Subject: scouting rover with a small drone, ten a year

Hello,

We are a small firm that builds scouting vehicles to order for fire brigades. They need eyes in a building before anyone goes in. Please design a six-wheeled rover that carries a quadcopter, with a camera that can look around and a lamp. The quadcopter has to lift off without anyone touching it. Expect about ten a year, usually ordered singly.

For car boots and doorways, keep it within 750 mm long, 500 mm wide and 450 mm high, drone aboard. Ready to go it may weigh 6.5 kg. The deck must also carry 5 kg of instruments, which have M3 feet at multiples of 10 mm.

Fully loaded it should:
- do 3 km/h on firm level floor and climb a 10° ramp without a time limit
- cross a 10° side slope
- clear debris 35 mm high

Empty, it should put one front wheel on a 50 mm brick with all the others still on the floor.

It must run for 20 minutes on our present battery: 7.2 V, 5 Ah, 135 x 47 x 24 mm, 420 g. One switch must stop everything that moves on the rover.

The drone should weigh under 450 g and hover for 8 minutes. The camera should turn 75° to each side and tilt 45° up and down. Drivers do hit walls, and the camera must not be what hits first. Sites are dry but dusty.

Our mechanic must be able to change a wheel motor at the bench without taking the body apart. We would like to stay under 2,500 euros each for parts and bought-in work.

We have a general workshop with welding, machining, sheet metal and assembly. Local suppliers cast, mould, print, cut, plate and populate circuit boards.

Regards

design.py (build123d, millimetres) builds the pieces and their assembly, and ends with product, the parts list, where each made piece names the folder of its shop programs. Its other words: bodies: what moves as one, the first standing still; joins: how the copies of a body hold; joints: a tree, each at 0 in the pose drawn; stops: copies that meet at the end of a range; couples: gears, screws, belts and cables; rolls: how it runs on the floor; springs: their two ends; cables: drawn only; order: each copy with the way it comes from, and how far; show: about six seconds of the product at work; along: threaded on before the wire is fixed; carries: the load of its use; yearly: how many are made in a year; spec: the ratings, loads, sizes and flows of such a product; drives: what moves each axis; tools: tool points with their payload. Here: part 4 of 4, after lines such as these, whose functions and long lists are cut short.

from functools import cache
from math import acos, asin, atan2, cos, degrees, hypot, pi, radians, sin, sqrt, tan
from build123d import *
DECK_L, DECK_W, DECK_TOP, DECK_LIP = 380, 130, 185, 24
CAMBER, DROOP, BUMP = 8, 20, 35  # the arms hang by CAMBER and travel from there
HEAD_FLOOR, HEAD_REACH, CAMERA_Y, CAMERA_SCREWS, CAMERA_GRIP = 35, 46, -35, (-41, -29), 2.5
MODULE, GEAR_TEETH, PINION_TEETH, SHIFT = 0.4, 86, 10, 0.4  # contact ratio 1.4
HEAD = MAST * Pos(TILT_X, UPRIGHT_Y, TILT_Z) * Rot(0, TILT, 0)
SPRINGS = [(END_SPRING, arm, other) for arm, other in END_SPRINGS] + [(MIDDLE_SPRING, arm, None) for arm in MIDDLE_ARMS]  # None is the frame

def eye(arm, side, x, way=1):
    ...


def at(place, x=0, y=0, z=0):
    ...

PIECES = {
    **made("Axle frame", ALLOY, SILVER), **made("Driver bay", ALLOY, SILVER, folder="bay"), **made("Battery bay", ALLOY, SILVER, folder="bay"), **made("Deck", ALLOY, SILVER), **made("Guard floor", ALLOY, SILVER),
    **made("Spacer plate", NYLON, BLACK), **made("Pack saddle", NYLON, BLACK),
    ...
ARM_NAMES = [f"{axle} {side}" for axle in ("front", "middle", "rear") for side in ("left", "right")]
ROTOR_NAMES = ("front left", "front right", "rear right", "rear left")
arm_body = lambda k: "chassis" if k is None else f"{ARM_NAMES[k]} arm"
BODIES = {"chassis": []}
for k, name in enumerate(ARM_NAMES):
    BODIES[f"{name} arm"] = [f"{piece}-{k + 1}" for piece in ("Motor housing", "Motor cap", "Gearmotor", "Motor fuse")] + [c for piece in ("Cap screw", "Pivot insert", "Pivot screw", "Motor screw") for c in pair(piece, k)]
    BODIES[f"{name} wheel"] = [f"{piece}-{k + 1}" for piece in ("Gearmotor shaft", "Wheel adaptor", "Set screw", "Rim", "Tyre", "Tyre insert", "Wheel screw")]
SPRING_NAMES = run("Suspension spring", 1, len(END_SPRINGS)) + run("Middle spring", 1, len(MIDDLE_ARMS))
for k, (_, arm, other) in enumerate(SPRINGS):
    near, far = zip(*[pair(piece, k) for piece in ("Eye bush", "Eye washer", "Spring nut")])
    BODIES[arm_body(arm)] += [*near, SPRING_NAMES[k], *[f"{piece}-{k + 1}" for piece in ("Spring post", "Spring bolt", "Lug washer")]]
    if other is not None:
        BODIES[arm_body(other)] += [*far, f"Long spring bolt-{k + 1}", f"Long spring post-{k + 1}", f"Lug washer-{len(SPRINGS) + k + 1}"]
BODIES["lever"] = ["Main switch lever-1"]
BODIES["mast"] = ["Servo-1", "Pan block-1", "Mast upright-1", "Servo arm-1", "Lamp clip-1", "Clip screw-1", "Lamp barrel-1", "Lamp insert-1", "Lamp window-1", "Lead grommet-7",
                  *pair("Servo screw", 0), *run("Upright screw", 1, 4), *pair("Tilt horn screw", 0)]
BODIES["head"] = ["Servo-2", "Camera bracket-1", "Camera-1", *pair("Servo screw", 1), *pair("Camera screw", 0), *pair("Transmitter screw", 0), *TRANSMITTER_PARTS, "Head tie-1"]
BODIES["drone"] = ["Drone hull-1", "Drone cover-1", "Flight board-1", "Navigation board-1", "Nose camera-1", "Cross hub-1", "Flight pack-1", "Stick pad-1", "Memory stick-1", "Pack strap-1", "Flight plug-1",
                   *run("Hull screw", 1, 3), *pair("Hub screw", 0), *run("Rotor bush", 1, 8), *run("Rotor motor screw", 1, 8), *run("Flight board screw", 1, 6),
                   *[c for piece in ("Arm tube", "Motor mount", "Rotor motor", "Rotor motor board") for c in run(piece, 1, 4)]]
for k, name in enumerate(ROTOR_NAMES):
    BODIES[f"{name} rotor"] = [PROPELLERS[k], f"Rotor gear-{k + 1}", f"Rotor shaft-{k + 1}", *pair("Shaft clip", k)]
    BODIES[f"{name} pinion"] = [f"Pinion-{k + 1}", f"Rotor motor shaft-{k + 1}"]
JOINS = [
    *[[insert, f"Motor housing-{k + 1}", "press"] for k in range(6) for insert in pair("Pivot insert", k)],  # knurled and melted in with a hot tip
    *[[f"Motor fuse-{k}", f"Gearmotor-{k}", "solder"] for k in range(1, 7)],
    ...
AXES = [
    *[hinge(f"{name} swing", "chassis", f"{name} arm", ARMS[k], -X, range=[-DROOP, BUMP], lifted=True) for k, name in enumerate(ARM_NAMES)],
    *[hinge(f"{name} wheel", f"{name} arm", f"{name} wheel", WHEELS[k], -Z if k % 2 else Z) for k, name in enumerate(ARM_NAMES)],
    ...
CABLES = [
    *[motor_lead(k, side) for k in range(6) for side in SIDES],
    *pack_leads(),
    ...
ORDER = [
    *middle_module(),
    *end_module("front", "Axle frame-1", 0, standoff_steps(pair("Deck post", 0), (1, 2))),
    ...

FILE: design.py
product = {
    "name": "Six-wheeled scouting rover with quadcopter",
    "yearly": 10,
    "pieces": PIECES,
    "bodies": BODIES,
    "joins": JOINS,
    "joints": AXES,
    "stops": [{"joint": f"{name} swing", "at": end, "between": [f"Motor housing-{k + 1}", f"Axle frame-{k // 2 + 1}"]} for k, name in enumerate(ARM_NAMES) for end in (-DROOP, BUMP)],
    "springs": [{"copy": name, "from": [arm_body(arm), at(eye(arm, -1, spring.start))], "to": [arm_body(other), at(eye(arm, 1, spring.start + spring.length))]}
                for name, (spring, arm, other) in zip(SPRING_NAMES, SPRINGS)],
    "couples": [{"follows": f"{name} pinion", "drive": f"{name} rotor", "ratio": -GEAR_TEETH / PINION_TEETH, "between": [f"Pinion-{k + 1}", f"Rotor gear-{k + 1}"]} for k, name in enumerate(ROTOR_NAMES)],
    "rolls": {"along": [-1, 0, 0], "wheels": [[f"{name} wheel", f"Tyre-{k + 1}"] for k, name in enumerate(ARM_NAMES)]},
    "drives": [
        *[{"joint": f"{name} wheel", "by": [f"Gearmotor-{k + 1}", f"Gearmotor shaft-{k + 1}"], "rated": 0.27, "peak": 1.08, "speed": 960} for k, name in enumerate(ARM_NAMES)],
        {"joint": "pan", "by": ["Servo horn-1", "Servo-1"], "rated": 0.33, "peak": 1, "speed": 350},
        {"joint": "tilt", "by": ["Servo arm-1", "Servo-2"], "rated": 0.33, "peak": 1, "speed": 350},
        *[{"joint": f"{name} rotor", "by": [f"Rotor motor-{k + 1}", f"Rotor motor shaft-{k + 1}"], "rated": 0.03, "peak": 0.04, "speed": 28800} for k, name in enumerate(ROTOR_NAMES)],
    ],
    "tools": [{"on": "Deck-1", "at": [-50, 0, DECK_TOP], "payload_kg": 5}, {"on": "Camera-1", "at": at(HEAD, -15, CAMERA_Y, HEAD_FLOOR + 10), "payload_kg": 0}],
    "carries": [{"on": ["Deck-1"], "newtons": 49}],
    "cables": CABLES,
    "order": ORDER,
    "show": [
        {"move": {"roll": 300}, "seconds": 1.4},
        {"move": {"front left swing": 30, "rear right swing": 30}, "seconds": 0.4},
        {"move": {"front left swing": 0, "rear right swing": 0, "middle left swing": 25, "middle right swing": 25}, "seconds": 0.4},
        {"move": {"middle left swing": 0, "middle right swing": 0, "front right swing": 30, "rear left swing": 30}, "seconds": 0.4},
        {"move": {"front right swing": 0, "rear left swing": 0, "pan": 75, "tilt": -35}, "light": True, "seconds": 0.9},
        {"move": {"pan": 0, "tilt": 30, **{f"{name} rotor": -720 * (-1) ** k for k, name in enumerate(ROTOR_NAMES)}}, "seconds": 1},
        {"move": {"lift-off": 150, "tilt": 60, **{f"{name} rotor": -2880 * (-1) ** k for k, name in enumerate(ROTOR_NAMES)}}, "seconds": 1.8, "steady": True},
    ],
    "spec": {"grams": 5000, "size": [660, None, 390], "volts": 7.2},
}
